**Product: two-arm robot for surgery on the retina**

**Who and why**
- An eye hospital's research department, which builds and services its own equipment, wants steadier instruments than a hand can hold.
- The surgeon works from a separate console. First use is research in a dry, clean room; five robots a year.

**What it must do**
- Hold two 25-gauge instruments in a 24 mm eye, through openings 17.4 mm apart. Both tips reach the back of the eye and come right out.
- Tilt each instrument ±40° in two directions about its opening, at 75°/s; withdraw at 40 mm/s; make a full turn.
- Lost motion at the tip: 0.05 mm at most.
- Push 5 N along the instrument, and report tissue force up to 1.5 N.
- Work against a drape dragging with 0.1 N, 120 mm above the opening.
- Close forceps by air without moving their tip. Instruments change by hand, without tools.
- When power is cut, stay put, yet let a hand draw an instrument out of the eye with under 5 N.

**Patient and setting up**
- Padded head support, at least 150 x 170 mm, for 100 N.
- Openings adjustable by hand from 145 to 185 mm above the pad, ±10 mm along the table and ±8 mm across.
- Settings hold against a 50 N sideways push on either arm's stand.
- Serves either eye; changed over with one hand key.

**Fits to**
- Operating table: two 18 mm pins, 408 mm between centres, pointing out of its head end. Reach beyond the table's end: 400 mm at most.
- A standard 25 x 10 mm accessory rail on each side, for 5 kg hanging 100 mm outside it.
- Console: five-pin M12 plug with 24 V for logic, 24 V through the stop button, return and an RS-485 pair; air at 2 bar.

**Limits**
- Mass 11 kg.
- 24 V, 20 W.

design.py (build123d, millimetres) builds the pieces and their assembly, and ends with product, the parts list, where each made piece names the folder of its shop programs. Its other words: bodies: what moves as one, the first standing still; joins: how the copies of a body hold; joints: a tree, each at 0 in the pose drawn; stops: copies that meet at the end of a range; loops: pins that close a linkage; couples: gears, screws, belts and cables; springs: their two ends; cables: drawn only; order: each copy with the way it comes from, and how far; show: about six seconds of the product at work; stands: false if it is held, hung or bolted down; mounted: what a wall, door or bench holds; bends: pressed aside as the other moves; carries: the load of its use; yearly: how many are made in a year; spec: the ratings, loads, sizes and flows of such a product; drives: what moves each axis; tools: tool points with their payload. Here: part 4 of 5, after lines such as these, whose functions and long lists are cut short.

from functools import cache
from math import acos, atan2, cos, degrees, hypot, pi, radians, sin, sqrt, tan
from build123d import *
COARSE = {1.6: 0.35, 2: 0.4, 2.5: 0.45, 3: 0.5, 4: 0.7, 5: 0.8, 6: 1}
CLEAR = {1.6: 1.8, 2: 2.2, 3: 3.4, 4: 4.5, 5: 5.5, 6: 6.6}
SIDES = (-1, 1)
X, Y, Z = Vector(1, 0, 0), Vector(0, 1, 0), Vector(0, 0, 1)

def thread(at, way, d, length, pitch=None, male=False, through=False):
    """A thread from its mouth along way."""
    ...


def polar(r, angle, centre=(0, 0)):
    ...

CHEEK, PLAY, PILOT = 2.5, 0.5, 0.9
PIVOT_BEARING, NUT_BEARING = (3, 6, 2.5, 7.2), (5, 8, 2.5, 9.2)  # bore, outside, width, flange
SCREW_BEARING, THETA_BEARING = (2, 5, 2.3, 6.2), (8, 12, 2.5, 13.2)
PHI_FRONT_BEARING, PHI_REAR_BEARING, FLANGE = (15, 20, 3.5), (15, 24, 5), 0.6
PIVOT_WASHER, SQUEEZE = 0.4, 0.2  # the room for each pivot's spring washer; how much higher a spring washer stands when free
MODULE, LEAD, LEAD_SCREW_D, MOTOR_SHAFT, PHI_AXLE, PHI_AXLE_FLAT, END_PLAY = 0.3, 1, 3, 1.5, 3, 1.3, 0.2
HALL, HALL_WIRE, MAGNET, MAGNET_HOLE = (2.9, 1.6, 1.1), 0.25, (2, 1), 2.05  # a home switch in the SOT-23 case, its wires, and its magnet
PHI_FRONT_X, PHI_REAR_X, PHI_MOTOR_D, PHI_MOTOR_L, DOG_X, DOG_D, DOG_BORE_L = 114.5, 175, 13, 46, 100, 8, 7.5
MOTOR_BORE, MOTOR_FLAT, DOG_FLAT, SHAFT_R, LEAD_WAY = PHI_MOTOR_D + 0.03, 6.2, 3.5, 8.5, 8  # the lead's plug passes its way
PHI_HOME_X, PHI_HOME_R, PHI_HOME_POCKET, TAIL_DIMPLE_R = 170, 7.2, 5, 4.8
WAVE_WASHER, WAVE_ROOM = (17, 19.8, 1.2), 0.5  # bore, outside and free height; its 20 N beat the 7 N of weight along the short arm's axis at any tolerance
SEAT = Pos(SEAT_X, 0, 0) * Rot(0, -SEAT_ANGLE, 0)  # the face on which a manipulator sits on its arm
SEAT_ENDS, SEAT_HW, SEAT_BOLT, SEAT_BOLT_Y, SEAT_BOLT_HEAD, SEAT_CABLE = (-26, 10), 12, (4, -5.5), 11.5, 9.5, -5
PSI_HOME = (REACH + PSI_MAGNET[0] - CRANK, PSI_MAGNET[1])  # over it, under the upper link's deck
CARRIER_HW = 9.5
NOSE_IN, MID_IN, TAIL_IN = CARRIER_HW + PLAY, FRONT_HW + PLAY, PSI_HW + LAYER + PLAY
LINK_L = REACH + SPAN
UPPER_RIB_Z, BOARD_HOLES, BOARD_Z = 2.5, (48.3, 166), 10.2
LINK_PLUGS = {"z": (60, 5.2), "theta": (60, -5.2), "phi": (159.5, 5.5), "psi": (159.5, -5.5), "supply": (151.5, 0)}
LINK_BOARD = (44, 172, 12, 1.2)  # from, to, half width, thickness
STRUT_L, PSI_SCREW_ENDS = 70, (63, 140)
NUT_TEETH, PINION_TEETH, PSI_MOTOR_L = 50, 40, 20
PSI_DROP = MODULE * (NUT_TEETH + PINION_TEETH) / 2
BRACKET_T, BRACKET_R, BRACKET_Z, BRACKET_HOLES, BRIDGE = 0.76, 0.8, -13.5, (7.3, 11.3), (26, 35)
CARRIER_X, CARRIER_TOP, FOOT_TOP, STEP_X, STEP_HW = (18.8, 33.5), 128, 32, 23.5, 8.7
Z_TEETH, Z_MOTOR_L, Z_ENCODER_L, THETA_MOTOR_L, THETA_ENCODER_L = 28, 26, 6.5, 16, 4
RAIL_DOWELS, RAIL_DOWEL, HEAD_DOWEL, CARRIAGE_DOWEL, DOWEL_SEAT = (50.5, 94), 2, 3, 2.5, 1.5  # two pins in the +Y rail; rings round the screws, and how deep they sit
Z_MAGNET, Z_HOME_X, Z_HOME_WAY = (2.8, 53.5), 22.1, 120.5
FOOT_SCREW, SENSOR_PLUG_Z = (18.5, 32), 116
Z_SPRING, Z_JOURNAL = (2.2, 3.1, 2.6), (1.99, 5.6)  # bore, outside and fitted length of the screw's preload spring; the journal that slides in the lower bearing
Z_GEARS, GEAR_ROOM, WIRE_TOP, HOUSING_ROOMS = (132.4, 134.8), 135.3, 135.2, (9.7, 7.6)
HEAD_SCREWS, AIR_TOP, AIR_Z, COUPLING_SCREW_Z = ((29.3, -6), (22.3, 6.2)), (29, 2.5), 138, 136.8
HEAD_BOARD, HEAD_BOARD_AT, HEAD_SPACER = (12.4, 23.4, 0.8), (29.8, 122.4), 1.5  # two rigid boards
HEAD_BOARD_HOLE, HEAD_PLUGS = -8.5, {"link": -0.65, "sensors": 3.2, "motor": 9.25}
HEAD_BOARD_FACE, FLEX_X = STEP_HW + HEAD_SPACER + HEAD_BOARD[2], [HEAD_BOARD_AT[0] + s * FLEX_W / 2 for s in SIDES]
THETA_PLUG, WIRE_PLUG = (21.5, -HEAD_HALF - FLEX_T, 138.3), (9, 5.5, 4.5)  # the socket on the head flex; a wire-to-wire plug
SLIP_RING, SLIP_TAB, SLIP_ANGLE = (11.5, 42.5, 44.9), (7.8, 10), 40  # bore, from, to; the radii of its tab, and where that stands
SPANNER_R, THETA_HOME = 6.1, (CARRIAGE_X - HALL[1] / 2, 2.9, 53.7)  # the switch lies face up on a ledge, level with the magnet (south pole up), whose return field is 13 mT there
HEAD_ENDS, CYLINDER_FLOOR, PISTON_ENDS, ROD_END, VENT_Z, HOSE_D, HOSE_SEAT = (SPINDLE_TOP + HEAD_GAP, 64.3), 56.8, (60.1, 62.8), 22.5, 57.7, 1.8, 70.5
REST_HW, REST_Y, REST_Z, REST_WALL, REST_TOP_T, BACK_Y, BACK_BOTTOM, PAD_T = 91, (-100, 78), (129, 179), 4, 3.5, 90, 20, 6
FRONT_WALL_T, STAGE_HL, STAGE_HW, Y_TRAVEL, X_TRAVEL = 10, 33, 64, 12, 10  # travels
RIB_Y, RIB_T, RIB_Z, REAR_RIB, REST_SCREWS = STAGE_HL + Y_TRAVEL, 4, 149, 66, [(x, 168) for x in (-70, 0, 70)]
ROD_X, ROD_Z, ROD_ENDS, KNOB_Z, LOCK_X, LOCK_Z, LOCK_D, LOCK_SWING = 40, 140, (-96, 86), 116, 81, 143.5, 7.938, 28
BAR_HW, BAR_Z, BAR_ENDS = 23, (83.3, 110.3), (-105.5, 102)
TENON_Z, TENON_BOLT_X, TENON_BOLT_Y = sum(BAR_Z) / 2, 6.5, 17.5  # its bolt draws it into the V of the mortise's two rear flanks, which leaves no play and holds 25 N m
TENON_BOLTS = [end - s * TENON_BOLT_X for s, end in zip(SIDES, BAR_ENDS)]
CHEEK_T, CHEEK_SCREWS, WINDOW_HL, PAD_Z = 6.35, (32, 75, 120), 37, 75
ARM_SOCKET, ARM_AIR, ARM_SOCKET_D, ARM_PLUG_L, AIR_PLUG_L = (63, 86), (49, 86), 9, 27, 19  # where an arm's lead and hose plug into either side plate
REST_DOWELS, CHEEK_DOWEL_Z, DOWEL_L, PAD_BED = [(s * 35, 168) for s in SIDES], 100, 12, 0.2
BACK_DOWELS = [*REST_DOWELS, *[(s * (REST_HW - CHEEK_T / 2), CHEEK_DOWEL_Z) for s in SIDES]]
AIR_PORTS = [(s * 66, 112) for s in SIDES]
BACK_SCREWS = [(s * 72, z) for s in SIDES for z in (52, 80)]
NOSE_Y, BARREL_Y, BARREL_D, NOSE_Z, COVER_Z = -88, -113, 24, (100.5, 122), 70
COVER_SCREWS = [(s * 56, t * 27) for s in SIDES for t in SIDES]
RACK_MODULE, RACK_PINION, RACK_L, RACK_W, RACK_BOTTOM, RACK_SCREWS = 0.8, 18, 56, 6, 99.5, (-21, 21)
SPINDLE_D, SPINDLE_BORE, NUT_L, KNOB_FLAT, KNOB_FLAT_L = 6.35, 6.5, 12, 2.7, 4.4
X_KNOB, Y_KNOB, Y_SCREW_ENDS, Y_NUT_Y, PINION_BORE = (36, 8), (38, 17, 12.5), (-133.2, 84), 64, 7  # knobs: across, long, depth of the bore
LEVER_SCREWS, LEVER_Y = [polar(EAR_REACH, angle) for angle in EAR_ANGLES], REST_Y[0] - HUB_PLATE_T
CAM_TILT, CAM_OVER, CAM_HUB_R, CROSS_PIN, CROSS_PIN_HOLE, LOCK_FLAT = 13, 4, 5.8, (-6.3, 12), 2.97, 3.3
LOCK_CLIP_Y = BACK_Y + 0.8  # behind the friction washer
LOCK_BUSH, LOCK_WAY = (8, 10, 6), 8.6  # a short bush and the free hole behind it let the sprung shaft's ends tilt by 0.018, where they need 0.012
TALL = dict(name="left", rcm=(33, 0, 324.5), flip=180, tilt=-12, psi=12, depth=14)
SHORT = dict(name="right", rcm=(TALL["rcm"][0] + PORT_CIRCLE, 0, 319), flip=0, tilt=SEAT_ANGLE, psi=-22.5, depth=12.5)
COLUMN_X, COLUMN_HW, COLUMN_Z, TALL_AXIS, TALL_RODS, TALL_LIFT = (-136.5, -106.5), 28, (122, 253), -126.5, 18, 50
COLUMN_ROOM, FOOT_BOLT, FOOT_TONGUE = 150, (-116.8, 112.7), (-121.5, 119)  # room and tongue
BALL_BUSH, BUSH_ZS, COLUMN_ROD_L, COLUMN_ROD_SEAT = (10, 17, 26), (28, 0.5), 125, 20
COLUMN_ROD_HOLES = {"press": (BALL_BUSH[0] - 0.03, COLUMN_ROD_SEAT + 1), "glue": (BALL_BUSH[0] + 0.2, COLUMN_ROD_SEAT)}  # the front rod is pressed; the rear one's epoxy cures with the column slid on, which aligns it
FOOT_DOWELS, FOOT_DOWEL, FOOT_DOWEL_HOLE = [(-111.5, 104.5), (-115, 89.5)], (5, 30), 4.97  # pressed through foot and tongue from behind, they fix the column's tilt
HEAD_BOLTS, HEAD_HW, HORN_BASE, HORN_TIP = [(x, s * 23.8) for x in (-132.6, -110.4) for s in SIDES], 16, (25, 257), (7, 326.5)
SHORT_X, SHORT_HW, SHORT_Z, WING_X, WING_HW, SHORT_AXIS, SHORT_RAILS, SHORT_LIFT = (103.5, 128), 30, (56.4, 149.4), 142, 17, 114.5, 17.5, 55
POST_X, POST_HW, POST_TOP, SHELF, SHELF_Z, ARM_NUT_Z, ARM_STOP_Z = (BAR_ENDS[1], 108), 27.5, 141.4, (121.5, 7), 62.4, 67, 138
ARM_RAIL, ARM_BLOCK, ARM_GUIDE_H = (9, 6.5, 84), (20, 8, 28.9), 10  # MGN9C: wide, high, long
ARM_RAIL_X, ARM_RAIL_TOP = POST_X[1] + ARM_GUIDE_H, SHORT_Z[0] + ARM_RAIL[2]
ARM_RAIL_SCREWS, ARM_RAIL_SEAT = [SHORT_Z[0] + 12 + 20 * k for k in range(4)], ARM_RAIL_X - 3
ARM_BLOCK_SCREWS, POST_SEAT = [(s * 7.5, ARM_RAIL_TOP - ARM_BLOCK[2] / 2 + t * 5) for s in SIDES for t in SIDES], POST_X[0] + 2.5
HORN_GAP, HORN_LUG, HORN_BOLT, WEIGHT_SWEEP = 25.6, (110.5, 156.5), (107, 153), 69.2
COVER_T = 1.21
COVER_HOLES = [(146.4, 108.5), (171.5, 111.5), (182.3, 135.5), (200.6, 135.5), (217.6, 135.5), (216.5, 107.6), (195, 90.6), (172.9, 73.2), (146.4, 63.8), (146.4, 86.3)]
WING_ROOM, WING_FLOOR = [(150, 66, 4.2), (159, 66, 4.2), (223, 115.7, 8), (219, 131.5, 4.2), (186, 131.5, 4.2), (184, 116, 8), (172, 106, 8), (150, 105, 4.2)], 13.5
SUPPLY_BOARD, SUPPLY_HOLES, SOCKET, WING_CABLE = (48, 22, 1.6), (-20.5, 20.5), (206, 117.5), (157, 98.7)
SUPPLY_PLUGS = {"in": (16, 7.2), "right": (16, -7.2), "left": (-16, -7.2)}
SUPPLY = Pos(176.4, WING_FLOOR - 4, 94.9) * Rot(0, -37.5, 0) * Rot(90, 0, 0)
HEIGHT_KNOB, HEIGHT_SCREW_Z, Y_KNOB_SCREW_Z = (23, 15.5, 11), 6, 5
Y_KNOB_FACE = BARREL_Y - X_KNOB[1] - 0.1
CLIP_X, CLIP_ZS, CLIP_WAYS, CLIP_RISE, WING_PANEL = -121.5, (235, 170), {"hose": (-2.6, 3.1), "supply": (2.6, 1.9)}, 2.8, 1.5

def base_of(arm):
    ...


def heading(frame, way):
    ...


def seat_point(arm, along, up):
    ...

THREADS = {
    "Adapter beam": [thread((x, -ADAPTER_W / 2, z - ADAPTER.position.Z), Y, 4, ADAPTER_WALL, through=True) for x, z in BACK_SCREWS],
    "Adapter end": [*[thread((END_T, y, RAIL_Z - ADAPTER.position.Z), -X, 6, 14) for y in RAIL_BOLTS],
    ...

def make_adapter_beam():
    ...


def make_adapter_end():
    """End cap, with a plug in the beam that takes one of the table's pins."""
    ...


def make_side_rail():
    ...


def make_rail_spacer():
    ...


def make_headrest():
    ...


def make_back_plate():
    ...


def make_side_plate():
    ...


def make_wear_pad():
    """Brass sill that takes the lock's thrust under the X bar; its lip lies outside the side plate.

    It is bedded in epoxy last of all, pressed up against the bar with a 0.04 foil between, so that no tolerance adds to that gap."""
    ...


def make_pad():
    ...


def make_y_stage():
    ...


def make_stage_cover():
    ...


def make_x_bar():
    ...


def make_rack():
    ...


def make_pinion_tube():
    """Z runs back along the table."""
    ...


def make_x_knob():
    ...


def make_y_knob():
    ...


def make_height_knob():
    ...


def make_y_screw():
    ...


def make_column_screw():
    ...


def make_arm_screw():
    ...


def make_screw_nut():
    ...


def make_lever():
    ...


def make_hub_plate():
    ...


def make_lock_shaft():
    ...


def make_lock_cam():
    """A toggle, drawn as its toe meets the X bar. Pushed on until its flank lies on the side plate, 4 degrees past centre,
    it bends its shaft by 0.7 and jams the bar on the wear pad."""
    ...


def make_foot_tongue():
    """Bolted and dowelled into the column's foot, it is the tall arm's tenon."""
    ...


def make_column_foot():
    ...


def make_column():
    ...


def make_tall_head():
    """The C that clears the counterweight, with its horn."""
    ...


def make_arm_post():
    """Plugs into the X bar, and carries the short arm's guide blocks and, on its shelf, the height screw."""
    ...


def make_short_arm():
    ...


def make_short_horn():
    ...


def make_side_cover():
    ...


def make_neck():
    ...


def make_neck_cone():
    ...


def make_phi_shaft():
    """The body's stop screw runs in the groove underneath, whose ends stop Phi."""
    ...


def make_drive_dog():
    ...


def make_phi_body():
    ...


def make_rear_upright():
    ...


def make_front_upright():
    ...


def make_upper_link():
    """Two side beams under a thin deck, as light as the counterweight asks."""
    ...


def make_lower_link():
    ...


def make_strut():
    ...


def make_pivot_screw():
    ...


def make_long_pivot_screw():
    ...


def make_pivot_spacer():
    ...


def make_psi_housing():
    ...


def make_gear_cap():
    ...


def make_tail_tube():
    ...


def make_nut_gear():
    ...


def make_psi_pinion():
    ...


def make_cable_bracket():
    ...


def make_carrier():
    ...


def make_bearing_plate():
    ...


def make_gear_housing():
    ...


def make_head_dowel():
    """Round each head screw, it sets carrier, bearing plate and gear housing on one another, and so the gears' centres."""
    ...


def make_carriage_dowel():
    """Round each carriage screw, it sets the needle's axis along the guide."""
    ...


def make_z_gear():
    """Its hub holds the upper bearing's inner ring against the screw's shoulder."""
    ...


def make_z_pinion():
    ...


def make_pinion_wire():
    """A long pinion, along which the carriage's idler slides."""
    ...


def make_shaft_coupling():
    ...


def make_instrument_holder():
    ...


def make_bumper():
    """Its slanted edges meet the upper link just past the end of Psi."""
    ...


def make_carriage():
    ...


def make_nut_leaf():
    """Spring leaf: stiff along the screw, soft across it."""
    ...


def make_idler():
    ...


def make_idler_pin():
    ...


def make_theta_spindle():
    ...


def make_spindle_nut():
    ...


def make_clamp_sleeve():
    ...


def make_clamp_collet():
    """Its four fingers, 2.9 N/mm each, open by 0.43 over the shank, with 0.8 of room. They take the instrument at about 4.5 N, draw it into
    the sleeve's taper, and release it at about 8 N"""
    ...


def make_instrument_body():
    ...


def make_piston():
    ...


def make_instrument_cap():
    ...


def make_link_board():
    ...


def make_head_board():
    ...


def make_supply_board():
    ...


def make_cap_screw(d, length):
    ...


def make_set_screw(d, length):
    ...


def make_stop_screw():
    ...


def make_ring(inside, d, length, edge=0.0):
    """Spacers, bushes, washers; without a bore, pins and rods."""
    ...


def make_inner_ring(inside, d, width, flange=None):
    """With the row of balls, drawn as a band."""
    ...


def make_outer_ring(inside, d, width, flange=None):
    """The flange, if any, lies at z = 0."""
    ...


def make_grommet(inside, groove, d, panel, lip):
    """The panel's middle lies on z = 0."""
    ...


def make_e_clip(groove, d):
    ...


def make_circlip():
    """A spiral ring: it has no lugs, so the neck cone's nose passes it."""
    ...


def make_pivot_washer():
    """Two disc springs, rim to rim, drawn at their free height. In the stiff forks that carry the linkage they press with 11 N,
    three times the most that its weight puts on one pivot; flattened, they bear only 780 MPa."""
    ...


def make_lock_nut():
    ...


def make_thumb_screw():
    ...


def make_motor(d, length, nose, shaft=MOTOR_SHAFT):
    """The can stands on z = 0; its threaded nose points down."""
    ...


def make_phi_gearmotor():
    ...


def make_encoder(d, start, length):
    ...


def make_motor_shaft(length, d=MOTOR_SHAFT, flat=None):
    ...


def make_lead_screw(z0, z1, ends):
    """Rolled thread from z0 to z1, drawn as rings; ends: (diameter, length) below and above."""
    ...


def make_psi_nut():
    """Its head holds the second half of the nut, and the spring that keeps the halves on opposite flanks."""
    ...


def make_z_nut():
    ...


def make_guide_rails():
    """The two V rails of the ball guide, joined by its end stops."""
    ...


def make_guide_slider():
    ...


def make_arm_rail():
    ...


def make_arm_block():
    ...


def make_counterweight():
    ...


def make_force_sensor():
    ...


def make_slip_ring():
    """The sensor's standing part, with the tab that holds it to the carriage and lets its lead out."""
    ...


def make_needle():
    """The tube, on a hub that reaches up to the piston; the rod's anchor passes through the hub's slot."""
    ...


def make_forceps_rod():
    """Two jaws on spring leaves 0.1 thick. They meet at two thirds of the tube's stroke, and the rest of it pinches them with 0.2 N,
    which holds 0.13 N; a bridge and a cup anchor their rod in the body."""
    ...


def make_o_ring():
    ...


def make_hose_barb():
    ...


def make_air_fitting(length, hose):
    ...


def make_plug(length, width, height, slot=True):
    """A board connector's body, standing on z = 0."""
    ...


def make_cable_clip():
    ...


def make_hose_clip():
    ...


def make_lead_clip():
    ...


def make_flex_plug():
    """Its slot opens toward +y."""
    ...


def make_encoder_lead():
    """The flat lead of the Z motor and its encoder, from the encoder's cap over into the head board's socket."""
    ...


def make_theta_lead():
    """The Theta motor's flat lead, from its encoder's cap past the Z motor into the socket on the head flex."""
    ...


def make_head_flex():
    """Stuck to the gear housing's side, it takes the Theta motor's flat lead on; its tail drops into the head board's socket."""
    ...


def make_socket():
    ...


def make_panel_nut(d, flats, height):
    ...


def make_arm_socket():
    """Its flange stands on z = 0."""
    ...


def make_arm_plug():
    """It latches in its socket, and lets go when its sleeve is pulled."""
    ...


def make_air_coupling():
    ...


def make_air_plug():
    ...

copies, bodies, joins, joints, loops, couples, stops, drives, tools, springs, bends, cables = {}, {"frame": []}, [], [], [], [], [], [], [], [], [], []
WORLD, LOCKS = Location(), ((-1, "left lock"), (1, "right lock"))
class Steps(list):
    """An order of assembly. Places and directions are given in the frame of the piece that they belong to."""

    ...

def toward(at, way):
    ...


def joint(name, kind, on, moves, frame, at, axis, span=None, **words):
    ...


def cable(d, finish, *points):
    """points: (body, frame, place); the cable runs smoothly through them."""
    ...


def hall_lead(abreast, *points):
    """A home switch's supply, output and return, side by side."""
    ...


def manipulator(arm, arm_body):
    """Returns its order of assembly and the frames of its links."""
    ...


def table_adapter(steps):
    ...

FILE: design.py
def headrest(steps):
    rest, stage_steps, bar_steps, back_steps = Steps(), Steps(), Steps(), Steps()
    tray, locks = rest.put("Headrest", "frame", WORLD), {}
    for s, name in LOCKS:
        pivot = Pos(s * LOCK_X, 0, LOCK_Z)
        rest.put("Lock bush", "frame", pivot, -Y, 15, toward((0, REST_Y[0], 0), Y), join=(tray, "press"))
        cam = rest.put("Lock cam", name, pivot, -Z, 40, Rot(0, 0, 90 - 90 * s))
        shaft = rest.put("Lock shaft", name, pivot, -Y, 210, Rot(-90, 0, 0))
        cross_pin = rest.put("Cross pin", name, pivot * toward((s * CROSS_PIN[0], 0, 0), s * X), path=[X * -s * 16, Z * -30], join=(cam, "press"))
        joins.append([cross_pin, shaft, "press"])
        rest.put("Hub plate", "frame", pivot, -Y, 15, Location(Plane((0, REST_Y[0] if s > 0 else LEVER_Y, 0), x_dir=s * X, z_dir=-s * Y)))
        for x, z in LEVER_SCREWS:
            rest.screw("Screw M2x5", "frame", pivot, (s * x, LEVER_Y, z), -Y)
        rest.put("Lever", name, pivot, -Y, 15, Pos(0, LEVER_Y, 0))
        rest.screw("Set screw M4x6", name, pivot, (0, LEVER_Y - 3.5, LOCK_FLAT + 6), Z, 50)
        locks[name] = cam, shaft
    stage = stage_steps.put("Y stage", "y stage", WORLD)
    for s in SIDES:
        for t in SIDES:
            stage_steps.put("Bush 10x12", "y stage", WORLD, t * Y, 20, toward((s * ROD_X, t * STAGE_HL, ROD_Z), -t * Y), join=(stage, "press"))
    axis = Pos(0, 0, KNOB_Z) * Rot(-90, 0, 0)
    pinion = stage_steps.put("Pinion tube", "x knob", axis, -Z, 110, Rot(0, 0, 90))
    stage_steps.put("X knob", "x knob", axis, -Z, 15, Pos(0, 0, BARREL_Y - X_KNOB[1] - 0.05))
    stage_steps.screw("Set screw M3x6", "x knob", axis, (0, 11.99, BARREL_Y - X_KNOB[1] / 2 - 0.05), Y, 20)
    screw = stage_steps.put("Y screw", "y knob", axis, -Z, 225)
    stage_steps.put("E-clip 5", "y knob", axis, -X, 15, Pos(0, 0, STAGE_HL + 0.05), join=(screw, "snap"))
    knob = axis * Pos(0, 0, Y_KNOB_FACE) * Rot(0, 180, 0)
    stage_steps.put("Y knob", "y knob", knob, Z, 20)
    stage_steps.screw("Set screw M3x6", "y knob", knob, (0, KNOB_FLAT + 6, Y_KNOB_SCREW_Z), Y, 20)
    rest.group("y stage", stage_steps, WORLD, -Z, 60)
    for s in SIDES:
        rest.put("Y rod", "frame", WORLD, Y, 190, toward((s * ROD_X, ROD_ENDS[0], ROD_Z), Y), join=(tray, "glue"))
    back = back_steps.put("Back plate", "frame", WORLD)
    nut = back_steps.put("Screw nut", "frame", WORLD, -Y, 20, toward((0, Y_NUT_Y, KNOB_Z), Y), join=(back, "press"))
    for s in SIDES:
        back_steps.put("Lock bush", "frame", WORLD, -Y, 15, toward((s * LOCK_X, REST_Y[1], LOCK_Z), Y), join=(back, "press"))
    for x, z in AIR_PORTS:
        for y, out in ((REST_Y[1], -Y), (BACK_Y, Y)):
            back_steps.screw("Air inlet", "frame", WORLD, (x, y, z), out, 15)
    for x, z in BACK_DOWELS:
        back_steps.put("Plate dowel", "frame", WORLD, -Y, 15, toward((x, REST_Y[1] - DOWEL_L / 2, z), Y), join=(back, "press"))
    rest.group("back plate", back_steps, WORLD, Y, 40)
    for x, z in REST_SCREWS:
        rest.screw("Screw M4x12", "frame", WORLD, (x, BACK_Y - 4.5, z), Y)
    bar = bar_steps.put("X bar", "x bar", WORLD)
    rack = bar_steps.put("Rack", "x bar", WORLD, -Y, 15)
    for x in RACK_SCREWS:
        bar_steps.screw("Screw M2x8", "x bar", WORLD, (x, 2.4 - BAR_HW, RACK_BOTTOM + 3), -Y)
    rest.group("x bar", bar_steps, WORLD, -Z, 60)
    cover = rest.put("Stage cover", "y stage", WORLD, -Z, 50)
    pin = rest.put("Stop pin", "y stage", WORLD, -Z, 50, Pos(0, 0, BAR_Z[0] - 12), join=(cover, "press"))
    for x, y in COVER_SCREWS:
        rest.screw("Screw M4x12", "y stage", WORLD, (x, y, BAR_Z[0] - 5), -Z, 50)
    for s, name in LOCKS:
        pivot, plate, (cam, shaft) = Pos(s * LOCK_X, 0, LOCK_Z), Pos(s * (REST_HW - CHEEK_T / 2), 0, 0), locks[name]
        washer = rest.put("Lock washer", name, pivot * Rot(-90, 0, 0), Z, 15, Pos(0, 0, BACK_Y - SQUEEZE))  # 15 N: 35 N mm of friction keep the lever open against its weight's 4
        rest.put("E-clip 6", name, pivot * Rot(-90, 0, 0), -X, 15, Pos(0, 0, LOCK_CLIP_Y + 0.1), join=(shaft, "snap"))
        cheek_steps, out = Steps(), s * X
        cheek = cheek_steps.put("Side plate", "frame", plate)
        cheek_steps.put(["Arm socket", "Arm plug"], ["frame"] * 2, plate * toward((s * CHEEK_T / 2, *ARM_SOCKET), out), Z, 20)
        cheek_steps.screw("Arm socket nut", "frame", plate, (-s * CHEEK_T / 2, *ARM_SOCKET), -out, 15)
        cheek_steps.put(["Air coupling", "Air plug"], ["frame"] * 2, plate * toward((s * CHEEK_T / 2, *ARM_AIR), out), Z, 10)
        cheek_steps.screw("Air inlet", "frame", plate, (-s * CHEEK_T / 2, *ARM_AIR), -out, 10)
        rest.extend([{"group": name + " side", "steps": cheek_steps}, {"put": [f"@{name} side"], "path": [Y * -7, out * 40]}])
        for z in CHEEK_SCREWS:
            rest.screw("Screw M3x16", "frame", plate, (0, BACK_Y - 3.5, z), Y)
        joint(name, "hinge", "frame", name, pivot, (0, 0, 0), s * Y, [0, LOCK_SWING], holds_by=[washer, back])
        stops.extend([{"joint": name, "at": 0, "between": [cam, bar]},  # the shaft springs, and the cam goes 17 degrees on to the side plate
                      {"joint": name, "at": LOCK_SWING, "between": [cam, stage]}])
        rest.put("Wear pad", "frame", plate, s * X, 45, Rot(0, 0, 90 - 90 * s), join=(cheek, "glue"))
    rest.put("Pad", "frame", WORLD, Z, 20, Pos(0, 0, REST_Z[1]), join=(tray, "glue"))
    steps.group("headrest", rest, WORLD, -Y, 30)
    for x, z in BACK_SCREWS:
        steps.screw("Screw M4x12", "frame", WORLD, (x, REST_Y[1] + 4.7, z), -Y, 20)
    unlocked = {name: LOCK_SWING for name in locks}
    joint("y knob", "hinge", "y stage", "y knob", axis, (0, 0, 0), Z)
    joint("y", "slide", "frame", "y stage", WORLD, (0, 0, ROD_Z), Y, [-Y_TRAVEL, Y_TRAVEL], after=unlocked, holds_by=[nut, screw])
    joint("x knob", "hinge", "y stage", "x knob", axis, (0, 0, BARREL_Y), Z)
    joint("x", "slide", "y stage", "x bar", WORLD, (0, 0, sum(BAR_Z) / 2), X, [-X_TRAVEL, X_TRAVEL], after=unlocked, holds_by=[locks["right lock"][0], bar])
    couples.extend([{"follows": "y knob", "drive": "y", "ratio": 360 / COARSE[6], "between": [screw, nut]},
                    {"follows": "x knob", "drive": "x", "ratio": -360 / (pi * RACK_MODULE * RACK_PINION), "between": [pinion, rack]}])
    stops.extend([*[{"joint": "y", "at": s * Y_TRAVEL, "between": [stage, tray]} for s in SIDES], *[{"joint": "x", "at": s * X_TRAVEL, "between": [bar, pin]} for s in SIDES]])


def height_screw(steps, name, body, x, bottom, clip_z):
    """The arm's weight stands on the clip; the knob only turns the screw."""
    screw = steps.put(name, body, Pos(x, 0, 0), -Z, 140)
    steps.put("E-clip 5", body, Pos(x, 0, clip_z + 0.05) * Rot(0, 0, 90), -X, 25, join=(screw, "snap"))
    knob = Pos(x, 0, bottom - 0.05) * Rot(0, 180, 0)
    steps.put("Height knob", body, knob, Z, 20)
    steps.screw("Set screw M3x6", body, knob, (0, KNOB_FLAT + 6, HEIGHT_SCREW_Z), Y, 15)
    return screw


def plug_in(steps, name, arm_steps, end):
    """Pushes an arm's tenon home in one end of the X bar; the bolt from behind draws it into its V."""
    steps.group(name, arm_steps, WORLD, X * SIDES[end], 30)
    steps.screw("Screw M5x20", "x bar", WORLD, (TENON_BOLTS[end], TENON_BOLT_Y, TENON_Z), Y)


def mount(steps, arm, body, half_width):
    """Sets a manipulator on its arm."""
    built, frames = manipulator(arm, body)
    seat_frame = base_of(arm) * SEAT
    steps.extend([{"group": arm["name"] + " manipulator", "steps": built}, {"put": [f"@{arm['name']} manipulator"], "path": [heading(seat_frame, Z * 12), [0, 0, 25], [0, -120, 0]]}])
    x, z = seat_point(arm, *SEAT_BOLT)
    steps.screw("Screw M5x16", body, WORLD, (x, -SEAT_BOLT_Y, z), -Y)
    return frames

def tall_arm(steps):
    arm, column_steps, body = Steps(), Steps(), "tall arm"
    foot = arm.put("Column foot", "x bar", WORLD)
    tongue = arm.put("Foot tongue", "x bar", WORLD, X, 25)
    for x, z in FOOT_DOWELS:
        dowel = arm.put("Foot dowel", "x bar", WORLD, Y, 35, toward((x, COLUMN_HW, z), -Y), join=(foot, "press"))
        joins.append([dowel, tongue, "press"])
    arm.screw("Screw M6x30", "x bar", WORLD, (FOOT_BOLT[0], 6 - COLUMN_HW, FOOT_BOLT[1]), -Y, 40)
    for s, held in zip(SIDES, COLUMN_ROD_HOLES):
        arm.put("Column rod", "x bar", WORLD, Z, 25, Pos(TALL_AXIS, s * TALL_RODS, COLUMN_Z[0] - COLUMN_ROD_SEAT), join=(foot, held))
    screw = height_screw(arm, "Column screw", "tall knob", TALL_AXIS, BAR_Z[0], COLUMN_Z[0])
    column = column_steps.put("Column", body, WORLD)
    for s in SIDES:
        for z in BUSH_ZS:
            column_steps.put("Ball bush", body, WORLD, -Z, 60, Pos(TALL_AXIS, s * TALL_RODS, COLUMN_Z[0] + z), join=(column, "press"))
    nut = column_steps.put("Screw nut", body, WORLD, -Z, 20, Pos(TALL_AXIS, 0, COLUMN_Z[0] + 3), join=(column, "press"))
    arm.group("column", column_steps, WORLD, Z, 115)
    limit = arm.put("Lock nut", "tall knob", WORLD, Z, 90, Pos(TALL_AXIS, 0, COLUMN_ROOM + TALL_LIFT), join=(screw, "glue"))  # thread lock
    arm.put("Tall head", body, WORLD, Z, 20)
    for x, y in HEAD_BOLTS:
        arm.screw("Screw M3x10", body, WORLD, (x, y, COLUMN_Z[1] + 4), Z, 40)
    for z in CLIP_ZS:
        arm.put("Hose clip", body, Location(Plane((CLIP_X, COLUMN_HW, z), x_dir=X, z_dir=Y)), Z, 10, join=(column, "glue"))
    plug_in(steps, "tall arm", arm, 0)
    joint("tall height", "slide", "x bar", body, WORLD, (TALL_AXIS, 0, COLUMN_Z[0]), Z, [0, TALL_LIFT], holds_by=[nut, screw])
    joint("tall knob", "hinge", "x bar", "tall knob", WORLD, (TALL_AXIS, 0, 100), Z)
    couples.append({"follows": "tall knob", "drive": "tall height", "ratio": -360 / COARSE[6], "between": [screw, nut]})
    stops.extend([{"joint": "tall height", "at": 0, "between": [column, foot]}, {"joint": "tall height", "at": TALL_LIFT, "between": [column, limit]}])
    return mount(steps, TALL, body, HEAD_HW)


def short_arm(steps):
    whole, arm, body = Steps(), Steps(), "short arm"
    post = whole.put("Arm post", "x bar", WORLD)
    screw = height_screw(whole, "Arm screw", "short knob", SHORT_AXIS, SHORT_Z[0], SHELF_Z)
    shell = arm.put("Short arm", body, WORLD)
    nut = arm.put("Screw nut", body, WORLD, -Z, 30, Pos(SHORT_AXIS, 0, ARM_NUT_Z), join=(shell, "press"))
    for s in SIDES:
        _, runner = arm.put(["Arm rail", "Arm block"], [body, "x bar"], Pos(0, s * SHORT_RAILS, 0), -X, 20)
        for z in ARM_RAIL_SCREWS:
            arm.screw("Screw M3x8", body, WORLD, (ARM_RAIL_SEAT, s * SHORT_RAILS, z), -X)
        arm[-1]["aside"] = {runner: Z * -40}
    arm.put("Supply socket", body, WORLD, Y, 25, toward((SOCKET[0], WING_HW, SOCKET[1]), Y))
    arm.put("Socket nut", body, WORLD, -Y, 35, toward((SOCKET[0], WING_FLOOR, SOCKET[1]), -Y))
    arm.put("Wing grommet", body, WORLD, Y, 15, toward((WING_CABLE[0], WING_FLOOR + WING_PANEL / 2, WING_CABLE[1]), Y), join=(shell, "snap"))
    for x in SUPPLY_HOLES:
        arm.put("Spacer 2x4", body, SUPPLY, Z, 35, Pos(x, 0, -4))
    arm.put("Supply board", body, SUPPLY, Z, 35)
    for x in SUPPLY_HOLES:
        arm.screw("Screw M2x8", body, SUPPLY, (x, 0, SUPPLY_BOARD[2]), Z, 40)
    arm.put("Side cover", body, WORLD, -Y, 20, Pos(0, -WING_HW, 0) * Rot(90, 0, 0))
    for x, z in COVER_HOLES:
        arm.screw("Cover screw", body, WORLD, (x, -WING_HW - COVER_T, z), -Y, 20)
    arm.put("Short horn", body, WORLD, Z, 20)
    for s in SIDES:
        arm.screw("Screw M3x8", body, WORLD, (HORN_BOLT[0], s * (SHORT_HW - 2.4), HORN_BOLT[1]), s * Y)
    whole.group("short arm", arm, WORLD, Z, 95)
    for s in SIDES:
        for y, z in ARM_BLOCK_SCREWS:
            whole.screw("Screw M3x6", "x bar", WORLD, (POST_SEAT, s * SHORT_RAILS + y, z), -X)
    pin = whole.put("Arm stop", "x bar", WORLD, -X, 15, toward((POST_X[0], 0, ARM_STOP_Z), X), join=(post, "press"))
    plug_in(steps, "short arm on its post", whole, 1)
    joint("short height", "slide", "x bar", body, WORLD, (SHORT_AXIS, 0, ARM_RAIL_TOP - ARM_BLOCK[2] / 2), Z, [0, SHORT_LIFT], holds_by=[nut, screw])
    joint("short knob", "hinge", "x bar", "short knob", WORLD, (SHORT_AXIS, 0, SHELF_Z), Z)
    couples.append({"follows": "short knob", "drive": "short height", "ratio": -360 / COARSE[6], "between": [screw, nut]})
    stops.extend({"joint": "short height", "at": at, "between": [shell, pin]} for at in (0, SHORT_LIFT))
    return mount(steps, SHORT, body, WING_HW)


order = Steps()
mounted = table_adapter(order)
headrest(order)
frames = {"right": short_arm(order), "left": tall_arm(order)}


def harness(arm, arm_body, f, feed, air, loops_):
    """The leads and hoses of one manipulator. feed and air: their way on from the arm; loops_: the slack, as (x, z) or (x, y, z) in the product's frame."""
    n, base = arm["name"] + " ", base_of(arm)
    on = lambda key, *places: [(n + key, f[key], place) for place in places]
    slack = lambda key, y, places: [(n + key, WORLD, (x, y, z)) for x, z in places]
    in_seat = lambda *places: [(arm_body, base * SEAT, place) for place in places]
    deck, out = BOARD_Z + LINK_BOARD[3], heading(base, Y).Y
    plug = {k: [(n + "upper link", f["upper link"], (x, y, deck + h)) for h in (2, 9)] for k, (x, y) in LINK_PLUGS.items()}
    bridge, under, clip_y = LINK_L + sum(BRIDGE) / 2, BRACKET_Z - WIRE_PLUG[2] / 2, TAIL_IN + CHEEK + BRACKET_T + 2.3
    cable(3, "black rubber", *on("carrier", (34, AIR_TOP[1], AIR_Z), (42, AIR_TOP[1], AIR_Z + 1)), *fixed(n + "carrier", *loops_["hose"][:2]), *fixed(n + "upper link", *loops_["hose"][2:4]),
          *on("upper link", (LINK_L + 1, clip_y, 5.5), (LINK_L + 18, clip_y, 5.5)), *slack("upper link", out * 21, loops_["hose"][4:5]), *[(arm_body, WORLD, p) for p in loops_["hose"][5:]], *air)
    cable(HOSE_D, "#2a55c8 plastic", *on("spindle", (0, 0, HOSE_SEAT + 1), (0, 0, 78), (-0.5, 0, 86)),
          *on("carrier", (-3.5, 0, 106), (-3.5, 0, 124), (0, -0.5, 141), (6, -1.5, 152), (12, -1.6, 157.5), (16.1, 0.7, 161.5), (18.2, 2.8, 166), (23.5, 3.4, 171.5), (*AIR_TOP, 166), (*AIR_TOP, 156)))
    board = lambda s, *rises: on("carrier", *[(HEAD_BOARD_AT[0] + dx, s * (HEAD_BOARD_FACE + dy), HEAD_BOARD_AT[1] + dz) for dx, dy, dz in rises])
    socket = lambda s, dx: board(s, (dx, 4, HEAD_PLUGS["sensors"] + 0.5), (dx, 2, HEAD_PLUGS["sensors"]))
    for s, key, finish in ((1, "z", "#8a5a1e plastic"), (-1, "theta", "#dcdcdc plastic")):
        for edge in (-0.7, 0.7):  # the edges of a ribbon of eight round wires
            cable(0.5, finish, *board(s, (edge, 2, HEAD_PLUGS["link"]), (2 + edge, 6.5, 0.8), (10, 5.5 + s * edge, 10.8)), *slack("carrier", out * (s * 8 + edge), loops_[key][:2]), *slack("upper link", out * (s * 5 + edge), loops_[key][2:]),
                  *[(body, frame, (x, y + edge, z)) for body, frame, (x, y, z) in plug[key][::-1]])
    tab, back = polar(SLIP_TAB[1], SLIP_ANGLE), CARRIER_X[1]
    hall_lead(X, *on("carriage", *[Vector(THETA_HOME) + (0, dy, HALL[2] / 2) for dy in (HALL[0] / 2, 4.6)], (8.5, 9, 52.5), (8, 8.8, 48), (*tab, 46)))  # the Theta home switch
    cable(0.8, "#cfcfcf plastic", *on("carriage", (*tab, 44.5), (8.6, 11, 44.2)),  # the gauges and that switch, from the slip ring; the loop is the slack for Z
          *on("carrier", (8, 22, 41), (9, 25.5, 33), (10.5, 20, 28.5), (12.5, 12, 29.5), *[(FOOT_SCREW[0] + dx, CARRIER_HW + 0.7, FOOT_SCREW[1] - 2.3) for dx in (-2, 2)],
              (27, 8.5, 30.5), (34.5, 5, 36), (35.3, 4, 50), (35.3, 3.5, 67), (37.5, 2, 90), (37.6, 0, 107), (back + 3.3, 0, SENSOR_PLUG_Z - 2.5)))
    for s in SIDES:  # force to one head board, torque and Theta's home to the other
        cable(0.5, "#cfcfcf plastic", *on("carrier", (back + 3.3, s * 2.5, SENSOR_PLUG_Z + 2.5), (back + 4, s * 7, 123), (back + 3.8, s * 13, 126)), *socket(s, 2.5))
    hall_lead(Y, *on("carrier", (Z_HOME_X + 0.8, 4.9, 75), (27, 4, 82), (28.5, 1, 107), (29, 0, 117), (back - 2, 0, Z_HOME_WAY), (back + 1, 0, Z_HOME_WAY), (back + 3, 6, 124.5), (back + 3.4, 13, 127)), *socket(1, 0.8))  # the Z home switch
    hall_lead(Y, (arm_body, base, (PHI_HOME_X - 1, 0, -PHI_HOME_R - 0.6)), (arm_body, base, (PHI_HOME_X - 2.2, 0, -PHI_HOME_R)), (arm_body, base, (PHI_HOME_X - 2.2, 0, -3.5)), (arm_body, base, (PHI_HOME_X + 4, 0, -0.5)))  # the Phi home switch
    hall_lead(Z, *on("upper link", (PSI_HOME[0], PSI_HOME[1] - 1.5, 7.2), (PSI_HOME[0], 14, 7.1), (PSI_HOME[0], 10, 7.2), (PSI_HOME[0] + 2, 8.5, 8.4), (PSI_HOME[0] + 4, 10, 9.45), (PSI_HOME[0] + 8, 13.2, 9.5), (100, 13.4, 9.5), (135, 13.4, 9.5), (150, 13, 15), (156, 4, 21)), *plug["psi"][::-1])  # the Psi home switch
    cable(1.3, "#cfcfcf plastic", (arm_body, base, (PHI_FRONT_X + PHI_MOTOR_L - 0.5, 0, 0)), (arm_body, base, (200, 0, 0)), (arm_body, base, (220, 0, 0)), *in_seat((SEAT_CABLE, 0, 1), (SEAT_CABLE, 0, -9.5), (0, 1.5, -12.2), (14, 1.5, -12.2), (24, 1.5, -12.2)),
          *slack("upper link", 0, loops_["phi"]), *on("upper link", (bridge + 10, 0, under), (bridge + 2.5, 0, under)))
    cable(1.2, "#cfcfcf plastic", *on("upper link", (bridge - 2.5, 0, under), (bridge - 6, 2, under), (bridge - 9, 10.5, BRACKET_Z + 1), (bridge - 11, 12.5, 6), (LINK_L, 8, 17)), *plug["phi"][::-1])
    cable(1.2, "#cfcfcf plastic", *on("psi housing", (-18.5, -2.5, 4.3 - PSI_DROP), (-19, -4.5, -4)),  # the Psi motor: up between the rear upright's cheeks and through the deck's window
          *on("upper link", (LINK_L - 22, -5.5, -3), (LINK_L - 26, -6, 3), (LINK_L - 27, -8.2, 7), (LINK_L - 27, -12.8, 9), (LINK_L - 26.5, -17, 13.5), (LINK_L - 26, -16.5, 21), (LINK_L - 25, -11, 24.5)), *plug["psi"][::-1])
    cable(1.8, loops_["finish"], *plug["supply"], *slack("upper link", -7, loops_["supply"][:2]), *[(arm_body, WORLD, (x, 0, z)) for x, z in loops_["supply"][2:]], *feed)


# Rails: the console's fused 24 V, 2.5 A supply reaches the M12 socket twice: straight, for the logic (fuse 0.25 A), and through its two-channel stop button, for the motors (fuse 1.25 A).
# The socket's other wires are the return and an RS-485 bus
# The supply board makes 12 V, 2 A for the motors from the switched rail. Each link board makes 3.3 V, 0.1 A for its controller, encoders and sensors from the logic rail, so a stop loses no count.
# Each motor has its own bridge on the link board, with a choke and a shunt that limits it and that the controller reads: Z and Psi 0.25 A, Theta 0.11 A, Phi 0.36 A. The controller also holds its arm's four together to 0.7 A.
# Z and Theta are reached by ribbons to the head boards, whose FFC sockets take the motors' flat leads. Phi and Psi have round leads to the link board's rear, Phi's with a plug
# under the cable bracket. On the link board each encoder and each Hall home switch shares its motor's plug.
# The head boards amplify the force and the torque gauges, whose leads leave the turning sensor through its slip ring.
# Without power the balanced axes stand by friction and yield to a hand: Phi's gear to 0.15 N m, Psi's preloaded nut to 0.05 N m, Z's to 2.5 N.
# The tall arm's five wires leave the short arm by a plug into the nearer side plate, cross the headrest in a fixed lead, and leave the other side plate by a like plug.
# Air at 2 bar from the console's valves reaches each instrument through the back plate, a coupling in the side plate, the black hose, the gear housing and the blue hose, which is bonded into the cap.
# The loops behind each arm are the slack for its full lift, also on the other side of the headrest, where its clips and grommet face the front
# The black hose's arch leans to the rear, which is its slack for all of Psi, and the blue hose's loop beside the Z motor is its slack for all of Z
fixed = lambda body, *places: [(body, WORLD, place) for place in places]
on_supply = lambda key, *rises: [("short arm", SUPPLY, (*SUPPLY_PLUGS[key], SUPPLY_BOARD[2] + h)) for h in rises]
off_cheek = lambda s, at, *runs: fixed("frame", *[(s * (REST_HW + run), *at) for run in runs])
in_clips = lambda key: fixed("tall arm", *[(CLIP_X + CLIP_WAYS[key][0], COLUMN_HW + CLIP_RISE, z + dz) for z in CLIP_ZS for dz in (7, -7)])
harness(TALL, "tall arm", frames["left"],
        [*fixed("tall arm", (-222, 14, 368), (-216, 20, 350), (-218, 20, 310), (-170, 22, 276), (-130, 33, 263)), *in_clips("supply"), *fixed("tall arm", (-119, 36, 135)),
         *fixed("frame", (-117, 45, 107), (-115, 59, 105), (-114, 65, 128), (-115, 77, 141), (-121, 88, 127), (-134, 84, 98), (-135, 67, 87)), *off_cheek(-1, ARM_SOCKET, ARM_PLUG_L + 6, ARM_PLUG_L - 4)],
        [*fixed("tall arm", (-165, 25, 268), (-135, 33, 257)), *in_clips("hose"), *fixed("tall arm", (-125, 35, 135)),
         *fixed("frame", (-124, 43, 111), (-123, 59, 104), (-124, 74, 113), (-128, 75, 129), (-134, 61, 134), (-139, 52, 119), (-140, 50, 99), (-132, 49, 87.5)), *off_cheek(-1, ARM_AIR, AIR_PLUG_L + 8, AIR_PLUG_L - 4)],
        {"hose": [(-18, 17, 491), (-57, 40, 502), (-97, 16, 485), (-137, -16, 456), (-228, 426), (-252, -8, 392), (-255, 8, 358), (-238, 21, 322)], "z": [(-22, 494), (-43, 479), (-52, 459)], "theta": [(-8, 511), (-36, 512), (-58, 475)],
         "phi": [(-271, 384), (-287, 412), (-255, 440)], "supply": [(-175, 467), (-210, 470), (-241, 432), (-243, 395)], "finish": "#c9c9c9 plastic"})
harness(SHORT, "short arm", frames["right"],
        [*[("short arm", base_of(SHORT) * SEAT, p) for p in ((26, -2, -12.2), (14, -2, -12.2), (0, -2, -12.2), (SEAT_CABLE, -1, -17))], *fixed("short arm", (198, -5, 122), (195, -7, 108)), *on_supply("right", 11, 2)],
        [*fixed("short arm", (176, 72, 134)), *fixed("frame", (150, 80, 106), (127, 80, 101), (116, 74, 115), (128, 66, 125), (141, 58, 113), (141, 52, 96), (131, 49, 87)), *off_cheek(1, ARM_AIR, AIR_PLUG_L + 8, AIR_PLUG_L - 4)],
        {"hose": [(171, 18, 415), (190, 45, 385), (207, 53, 337), (218, 34, 290), (246, 203), (234, 34, 186), (205, 58, 172)], "z": [(166, 425), (186, 405), (180, 370)], "theta": [(172, 444), (201, 418), (186, 371)],
         "phi": [(268, 139), (282, 160), (272, 186)], "supply": [(250, 257), (275, 218), (258, 172), (243, 143)], "finish": "#b5372f plastic"})
cable(2.5, "grey plastic", *fixed("short arm", (SOCKET[0], 2, SOCKET[1]), (SOCKET[0] - 3, -8, SOCKET[1] - 4)), *on_supply("in", 13, 2))  # ends in a six-way plug, which the arms' five-way outlets don't take
cable(1.8, "#c9c9c9 plastic", *on_supply("left", 2, 11), *fixed("short arm", (160, -4, 92), *[(WING_CABLE[0], y, WING_CABLE[1]) for y in (6, 24)], (166, 42, 97)),
      *fixed("frame", (190, 47, 96), (206, 65, 97), (190, 83, 94), (152, 81, 87), (136, 66, 86)), *off_cheek(1, ARM_SOCKET, ARM_PLUG_L + 6, ARM_PLUG_L - 4))
cable(1.8, "#c9c9c9 plastic", *off_cheek(-1, ARM_SOCKET, -13, -30), *off_cheek(1, ARM_SOCKET, -30, -13))
for s, (x, z) in zip(SIDES, AIR_PORTS):
    cable(3, "black rubber", *off_cheek(s, ARM_AIR, -CHEEK_T - 1.5, -CHEEK_T - 6), *fixed("frame", (s * 68, 50, 95), (x, 55, z - 4), (x, REST_Y[1] - 11, z), (x, REST_Y[1] - 3, z)))


def placed(name, piece):
    return [where * piece for where in copies[name]]


if __name__ == "__main__":
    assembly = Compound(children=[
        *placed("Adapter beam", make_adapter_beam()),  # Adapter beam
        *placed("Adapter end", make_adapter_end()),  # Adapter end
        *placed("Side rail", make_side_rail()),  # Side rail
        *placed("Rail spacer", make_rail_spacer()),  # Rail spacer
        *placed("Headrest", make_headrest()),  # Headrest
        *placed("Back plate", make_back_plate()),  # Back plate
        *placed("Side plate", make_side_plate()),  # Side plate
        *placed("Y stage", make_y_stage()),  # Y stage
        *placed("Stage cover", make_stage_cover()),  # Stage cover
        *placed("X bar", make_x_bar()),  # X bar
        *placed("X knob", make_x_knob()),  # X knob
        *placed("Y knob", make_y_knob()),  # Y knob
        *placed("Lever", make_lever()),  # Lever
        *placed("Hub plate", make_hub_plate()),  # Hub plate
        *placed("Column foot", make_column_foot()),  # Column foot
        *placed("Foot tongue", make_foot_tongue()),  # Foot tongue
        *placed("Column", make_column()),  # Column
        *placed("Tall head", make_tall_head()),  # Tall head
        *placed("Short arm", make_short_arm()),  # Short arm
        *placed("Arm post", make_arm_post()),  # Arm post
        *placed("Short horn", make_short_horn()),  # Short horn
        *placed("Neck", make_neck()),  # Neck
        *placed("Side cover", make_side_cover()),  # Side cover
        *placed("Pad", make_pad()),  # Pad
        *placed("Screw nut", make_screw_nut()),  # Screw nut
        *placed("Wear pad", make_wear_pad()),  # Wear pad
        *placed("Rack", make_rack()),  # Rack
        *placed("Lock cam", make_lock_cam()),  # Lock cam
        *placed("Nut gear", make_nut_gear()),  # Nut gear
        *placed("Z gear", make_z_gear()),  # Z gear
        *placed("Z pinion", make_z_pinion()),  # Z pinion
        *placed("Idler", make_idler()),  # Idler
        *placed("Pinion tube", make_pinion_tube()),  # Pinion tube
        *placed("Height knob", make_height_knob()),  # Height knob
        *placed("Y screw", make_y_screw()),  # Y screw
        *placed("Column screw", make_column_screw()),  # Column screw
        *placed("Arm screw", make_arm_screw()),  # Arm screw
        *placed("Lock shaft", make_lock_shaft()),  # Lock shaft
        *placed("Neck cone", make_neck_cone()),  # Neck cone
        *placed("Phi shaft", make_phi_shaft()),  # Phi shaft
        *placed("Drive dog", make_drive_dog()),  # Drive dog
        *placed("Pivot screw", make_pivot_screw()),  # Pivot screw
        *placed("Long pivot screw", make_long_pivot_screw()),  # Long pivot screw
        *placed("Pivot spacer", make_pivot_spacer()),  # Pivot spacer
        *placed("Head dowel", make_head_dowel()),  # Head dowel
        *placed("Carriage dowel", make_carriage_dowel()),  # Carriage dowel
        *placed("Psi pinion", make_psi_pinion()),  # Psi pinion
        *placed("Shaft coupling", make_shaft_coupling()),  # Shaft coupling
        *placed("Idler pin", make_idler_pin()),  # Idler pin
        *placed("Theta spindle", make_theta_spindle()),  # Theta spindle
        *placed("Spindle nut", make_spindle_nut()),  # Spindle nut
        *placed("Clamp sleeve", make_clamp_sleeve()),  # Clamp sleeve
        *placed("Pinion wire", make_pinion_wire()),  # Pinion wire
        *placed("Phi body", make_phi_body()),  # Phi body
        *placed("Rear upright", make_rear_upright()),  # Rear upright
        *placed("Front upright", make_front_upright()),  # Front upright
        *placed("Gear cap", make_gear_cap()),  # Gear cap
        *placed("Tail tube", make_tail_tube()),  # Tail tube
        *placed("Carrier", make_carrier()),  # Carrier
        *placed("Bearing plate", make_bearing_plate()),  # Bearing plate
        *placed("Gear housing", make_gear_housing()),  # Gear housing
        *placed("Upper link", make_upper_link()),  # Upper link
        *placed("Lower link", make_lower_link()),  # Lower link
        *placed("Strut", make_strut()),  # Strut
        *placed("Psi housing", make_psi_housing()),  # Psi housing
        *placed("Carriage", make_carriage()),  # Carriage
        *placed("Cable bracket", make_cable_bracket()),  # Cable bracket
        *placed("Nut leaf", make_nut_leaf()),  # Nut leaf
        *placed("Instrument holder", make_instrument_holder()),  # Instrument holder
        *placed("Bumper", make_bumper()),  # Bumper
        *placed("Clamp collet", make_clamp_collet()),  # Clamp collet
        *placed("Instrument body", make_instrument_body()),  # Instrument body
        *placed("Piston", make_piston()),  # Piston
        *placed("Instrument cap", make_instrument_cap()),  # Instrument cap
        *placed("Link board", make_link_board()),  # Link board
        *placed("Head board", make_head_board()),  # Head board
        *placed("Supply board", make_supply_board()),  # Supply board
        *placed("Screw M1.6x2", make_cap_screw(1.6, 2)),  # Screw M1.6x2
        *placed("Screw M1.6x3", make_cap_screw(1.6, 3)),  # Screw M1.6x3
        *placed("Screw M1.6x4", make_cap_screw(1.6, 4)),  # Screw M1.6x4
        *placed("Screw M1.6x5", make_cap_screw(1.6, 5)),  # Screw M1.6x5
        *placed("Screw M1.6x8", make_cap_screw(1.6, 8)),  # Screw M1.6x8
        *placed("Screw M1.6x10", make_cap_screw(1.6, 10)),  # Screw M1.6x10
        *placed("Screw M2x2", make_cap_screw(2, 2)),  # Screw M2x2
        *placed("Screw M2x5", make_cap_screw(2, 5)),  # Screw M2x5
        *placed("Screw M2x8", make_cap_screw(2, 8)),  # Screw M2x8
        *placed("Screw M2x20", make_cap_screw(2, 20)),  # Screw M2x20
        *placed("Screw M3x6", make_cap_screw(3, 6)),  # Screw M3x6
        *placed("Screw M3x8", make_cap_screw(3, 8)),  # Screw M3x8
        *placed("Screw M3x10", make_cap_screw(3, 10)),  # Screw M3x10
        *placed("Screw M3x16", make_cap_screw(3, 16)),  # Screw M3x16
        *placed("Screw M4x10", make_cap_screw(4, 10)),  # Screw M4x10
        *placed("Screw M4x12", make_cap_screw(4, 12)),  # Screw M4x12
        *placed("Screw M5x16", make_cap_screw(5, 16)),  # Screw M5x16
        *placed("Screw M5x20", make_cap_screw(5, 20)),  # Screw M5x20
        *placed("Screw M6x30", make_cap_screw(6, 30)),  # Screw M6x30
        *placed("Set screw M1.6x2", make_set_screw(1.6, 2)),  # Set screw M1.6x2
        *placed("Set screw M1.6x3", make_set_screw(1.6, 3)),  # Set screw M1.6x3
        *placed("Set screw M2x3", make_set_screw(2, 3)),  # Set screw M2x3
        *placed("Set screw M3x6", make_set_screw(3, 6)),  # Set screw M3x6
        *placed("Set screw M4x6", make_set_screw(4, 6)),  # Set screw M4x6
        *placed("Stop screw", make_stop_screw()),  # Stop screw
        *placed("Cover screw", make_cap_screw(1.6, 4)),  # Cover screw
        *placed("E-clip 5", make_e_clip(5, 11)),  # E-clip 5
        *placed("E-clip 6", make_e_clip(6, 12)),  # E-clip 6
        *placed("Lock nut", make_lock_nut()),  # Lock nut
        *placed("Stop pin", make_ring(0, 4, 16, 0.4)),  # Stop pin
        *placed("Cross pin", make_ring(0, 3, CROSS_PIN[1], 0.3)),  # Cross pin
        *placed("Plate dowel", make_ring(0, 3, DOWEL_L, 0.3)),  # Plate dowel
        *placed("Foot dowel", make_ring(0, *FOOT_DOWEL, 0.5)),  # Foot dowel
        *placed("Rail dowel", make_ring(0, RAIL_DOWEL, 6, 0.2)),  # Rail dowel
        *placed("Arm stop", make_ring(0, 4, 8, 0.4)),  # Arm stop
        *placed("Piston seal", make_o_ring()),  # Piston seal
        *placed("Circlip", make_circlip()),  # Circlip
        *placed("Wave washer", make_ring(*WAVE_WASHER)),  # Wave washer
        *placed("Pivot washer", make_pivot_washer()),  # Pivot washer

        *placed("Lock washer", make_ring(8.1, 11.5, LOCK_CLIP_Y + 0.1 - BACK_Y + SQUEEZE)),  # Lock washer
        *placed("Thumb screw", make_thumb_screw()),  # Thumb screw
        *placed("Y rod", make_ring(0, 10, ROD_ENDS[1] - ROD_ENDS[0], 0.5)),  # Y rod
        *placed("Column rod", make_ring(0, BALL_BUSH[0], COLUMN_ROD_L, 0.5)),  # Column rod
        *placed("Ball bush", make_ring(*BALL_BUSH, 0.5)),  # Ball bush
        *placed("Arm rail", make_arm_rail()),  # Arm rail
        *placed("Arm block", make_arm_block()),  # Arm block
        *placed("Bush 10x12", make_ring(10.05, 12.02, 15, 0.3)),  # Bush 10x12
        *placed("Lock bush", make_ring(LOCK_BUSH[0] + 0.05, LOCK_BUSH[1] + 0.02, LOCK_BUSH[2], 0.3)),  # Lock bush
        *placed("Spacer 1.6x1.5", make_ring(CLEAR[1.6], 3.2, HEAD_SPACER)),  # Spacer 1.6x1.5
        *placed("Spacer 2x1.5", make_ring(CLEAR[2], 4, 1.5)),  # Spacer 2x1.5
        *placed("Spacer 2x3.5", make_ring(CLEAR[2], 4, 3.5)),  # Spacer 2x3.5
        *placed("Spacer 2x4", make_ring(CLEAR[2], 4, 4)),  # Spacer 2x4
        *placed("Pivot bearing outer ring", make_outer_ring(*PIVOT_BEARING)),  # Pivot bearing outer ring
        *placed("Pivot bearing inner ring", make_inner_ring(*PIVOT_BEARING)),  # Pivot bearing inner ring
        *placed("Nut bearing outer ring", make_outer_ring(*NUT_BEARING)),  # Nut bearing outer ring
        *placed("Nut bearing inner ring", make_inner_ring(*NUT_BEARING)),  # Nut bearing inner ring
        *placed("Screw bearing outer ring", make_outer_ring(*SCREW_BEARING)),  # Screw bearing outer ring
        *placed("Screw bearing inner ring", make_inner_ring(*SCREW_BEARING)),  # Screw bearing inner ring
        *placed("Theta bearing outer ring", make_outer_ring(*THETA_BEARING)),  # Theta bearing outer ring
        *placed("Theta bearing inner ring", make_inner_ring(*THETA_BEARING)),  # Theta bearing inner ring
        *placed("Phi front bearing outer ring", make_outer_ring(*PHI_FRONT_BEARING)),  # Phi front bearing outer ring
        *placed("Phi front bearing inner ring", make_inner_ring(*PHI_FRONT_BEARING)),  # Phi front bearing inner ring
        *placed("Phi rear bearing outer ring", make_outer_ring(*PHI_REAR_BEARING)),  # Phi rear bearing outer ring
        *placed("Phi rear bearing inner ring", make_inner_ring(*PHI_REAR_BEARING)),  # Phi rear bearing inner ring
        *placed("Phi gearmotor", make_phi_gearmotor()),  # Phi gearmotor
        *placed("Phi gearmotor encoder", make_encoder(PHI_MOTOR_D, PHI_MOTOR_L - 6, 6)),  # Phi gearmotor encoder
        *placed("Phi gearmotor shaft", make_motor_shaft(7.5, PHI_AXLE, PHI_AXLE_FLAT)),  # Phi gearmotor shaft
        *placed("Psi motor", make_motor(10, PSI_MOTOR_L, 7)),  # Psi motor
        *placed("Psi motor encoder", make_encoder(10, PSI_MOTOR_L, 5)),  # Psi motor encoder
        *placed("Psi motor shaft", make_motor_shaft(8.5)),  # Psi motor shaft
        *placed("Z motor", make_motor(10, Z_MOTOR_L, 7)),  # Z motor
        *placed("Z motor encoder", make_encoder(10, Z_MOTOR_L, Z_ENCODER_L)),  # Z motor encoder
        *placed("Z motor shaft", make_motor_shaft(11.6)),  # Z motor shaft
        *placed("Theta gearmotor", make_motor(6, THETA_MOTOR_L, 5)),  # Theta gearmotor
        *placed("Theta gearmotor encoder", make_encoder(6, THETA_MOTOR_L, THETA_ENCODER_L)),  # Theta gearmotor encoder
        *placed("Theta gearmotor shaft", make_motor_shaft(7.5)),  # Theta gearmotor shaft
        *placed("Psi lead screw", make_lead_screw(STRUT_L, PSI_SCREW_ENDS[1], ((3, STRUT_L - PSI_SCREW_ENDS[0]), (2.2, 0.4)))),  # Psi lead screw
        *placed("Psi nut", make_psi_nut()),  # Psi nut
        *placed("Z lead screw", make_lead_screw(FOOT_TOP + FLANGE + Z_SPRING[2], CARRIER_TOP - FLANGE, (Z_JOURNAL, (2, Z_GEARS[1] - CARRIER_TOP + FLANGE)))),  # Z lead screw
        *placed("Z nut", make_z_nut()),  # Z nut
        *placed("Z spring", make_ring(*Z_SPRING)),  # Z spring
        *placed("Guide rails", make_guide_rails()),  # Guide rails
        *placed("Guide slider", make_guide_slider()),  # Guide slider
        *placed("Counterweight", make_counterweight()),  # Counterweight
        *placed("Force sensor", make_force_sensor()),  # Force sensor
        *placed("Slip ring", make_slip_ring()),  # Slip ring
        *placed("Home switch", make_plug(*HALL, False)),  # Home switch
        *placed("Home magnet", make_ring(0, *MAGNET)),  # Home magnet
        *placed("Needle", make_needle()),  # Needle
        *placed("Forceps rod", make_forceps_rod()),  # Forceps rod
        *placed("Return spring", make_ring(3.5, 4.4, PISTON_ENDS[0] - CYLINDER_FLOOR)),  # Return spring
        *placed("Hose barb", make_hose_barb()),  # Hose barb
        *placed("Air outlet", make_air_fitting(14, HOSE_D)),  # Air outlet
        *placed("Air inlet", make_air_fitting(4.5, 3)),  # Air inlet
        *placed("Encoder lead", make_encoder_lead()),  # Encoder lead
        *placed("Head flex", make_head_flex()),  # Head flex
        *placed("Theta lead", make_theta_lead()),  # Theta lead
        *placed("Flex plug", make_flex_plug()),  # Flex plug
        *placed("Sensor plug", make_plug(*WIRE_PLUG, False)),  # Sensor plug
        *placed("Phi plug", make_plug(*WIRE_PLUG, False)),  # Phi plug
        *placed("Long socket", make_plug(64, 2.6, 4.4)),  # Long socket
        *placed("Wing grommet", make_grommet(3, 9, 12, WING_PANEL, 1.5)),  # Wing grommet
        *placed("Cable sleeve", make_ring(6, LEAD_WAY + 0.1, 12)),  # Cable sleeve
        *placed("Lead bush", make_ring(1.3, LEAD_WAY + 0.1, 6, 0.3)),  # Lead bush
        *placed("Hose clip", make_hose_clip()),  # Hose clip
        *placed("Cable clip", make_cable_clip()),  # Cable clip
        *placed("Lead clip", make_lead_clip()),  # Lead clip
        *placed("Supply socket", make_socket()),  # Supply socket
        *placed("Socket nut", make_panel_nut(16, 19, 3)),  # Socket nut
        *placed("Arm socket", make_arm_socket()),  # Arm socket
        *placed("Arm plug", make_arm_plug()),  # Arm plug
        *placed("Arm socket nut", make_panel_nut(ARM_SOCKET_D, 11, 2)),  # Arm socket nut
        *placed("Air coupling", make_air_coupling()),  # Air coupling
        *placed("Air plug", make_air_plug()),  # Air plug
    ])


def made(name, material, finish, **words):
    return {name: {"folder": name.lower().replace(" ", "_"), "material": material, "finish": finish, **({"threads": THREADS[name]} if name in THREADS else {}), **words}}


def bought(name, what, finish="stainless steel", material="stainless steel", **words):
    return {name: {"bought": what, "finish": finish, "material": material, **words}}


def bearing_rings(name, what, grams):
    return {**bought(name + " outer ring", what, grams=0.7 * grams), **bought(name + " inner ring", what, grams=0.3 * grams)}


def motor_parts(name, what, grams, nose=None):
    threads = {"threads": [thread((0, 0, 0), -Z, nose, 2.5, 0.5, male=True)]} if nose else {}
    return {**bought(name, what, "nickel", "steel", grams=grams, **threads), **bought(name + " encoder", what, "black plastic", "PPS", grams=1), **bought(name + " shaft", what, grams=0.15)}


ALU, HARD_ALU, STAINLESS, BRASS, ACETAL = "aluminium 6061-T6", "aluminium 7075-T6", "stainless steel 303", "brass C360", "acetal (POM)"
SHAFT_STEEL = "alloy steel 42CrMo4"  # as bright bar, quenched and tempered
SENSOR = "strain-gauge ring force and torque sensor 14 mm, 2 N, 50 mNm, with overload stops to 50 N both ways and a slip ring"
ARM_CONNECTOR = "push-pull circular connector, size 0, 5 pins, 4 A, 5000 matings: panel socket M9 and plug"
AIR_COUPLING = "self-sealing quick coupling M3, 10 bar, with its plug for 3 mm hose"
BLACK_SCREWS = ("Screw M5x16", "Screw M6x30")
BLUE, PALE, BRIGHT = "#1d3f73 anodised aluminium", "#d9dbdd anodised aluminium", "aluminium"
product = {
    "name": "Two-arm vitreo-retinal surgery robot",
    "yearly": 5,
    "pieces": {
        **made("Adapter beam", ALU, "#6c6f73 anodised aluminium"),
        **made("Adapter end", ALU, "#6c6f73 anodised aluminium"),
        **made("Side rail", ALU, "#6c6f73 anodised aluminium"),
        **made("Rail spacer", ALU, "#6c6f73 anodised aluminium"),
        **made("Headrest", ALU, BRIGHT),
        **made("Back plate", ALU, BRIGHT),
        **made("Side plate", ALU, BRIGHT),
        **made("Y stage", ALU, BRIGHT),
        **made("Stage cover", ALU, BRIGHT),
        **made("X bar", ALU, PALE),
        **made("X knob", ALU, BRIGHT),
        **made("Y knob", ALU, BRIGHT),
        **made("Lever", ALU, BRIGHT),
        **made("Hub plate", "stainless steel 304", "stainless steel"),
        **made("Column foot", ALU, BRIGHT),
        **made("Foot tongue", ALU, BRIGHT),
        **made("Column", ALU, BRIGHT),
        **made("Tall head", ALU, BRIGHT),
        **made("Short arm", ALU, BRIGHT),
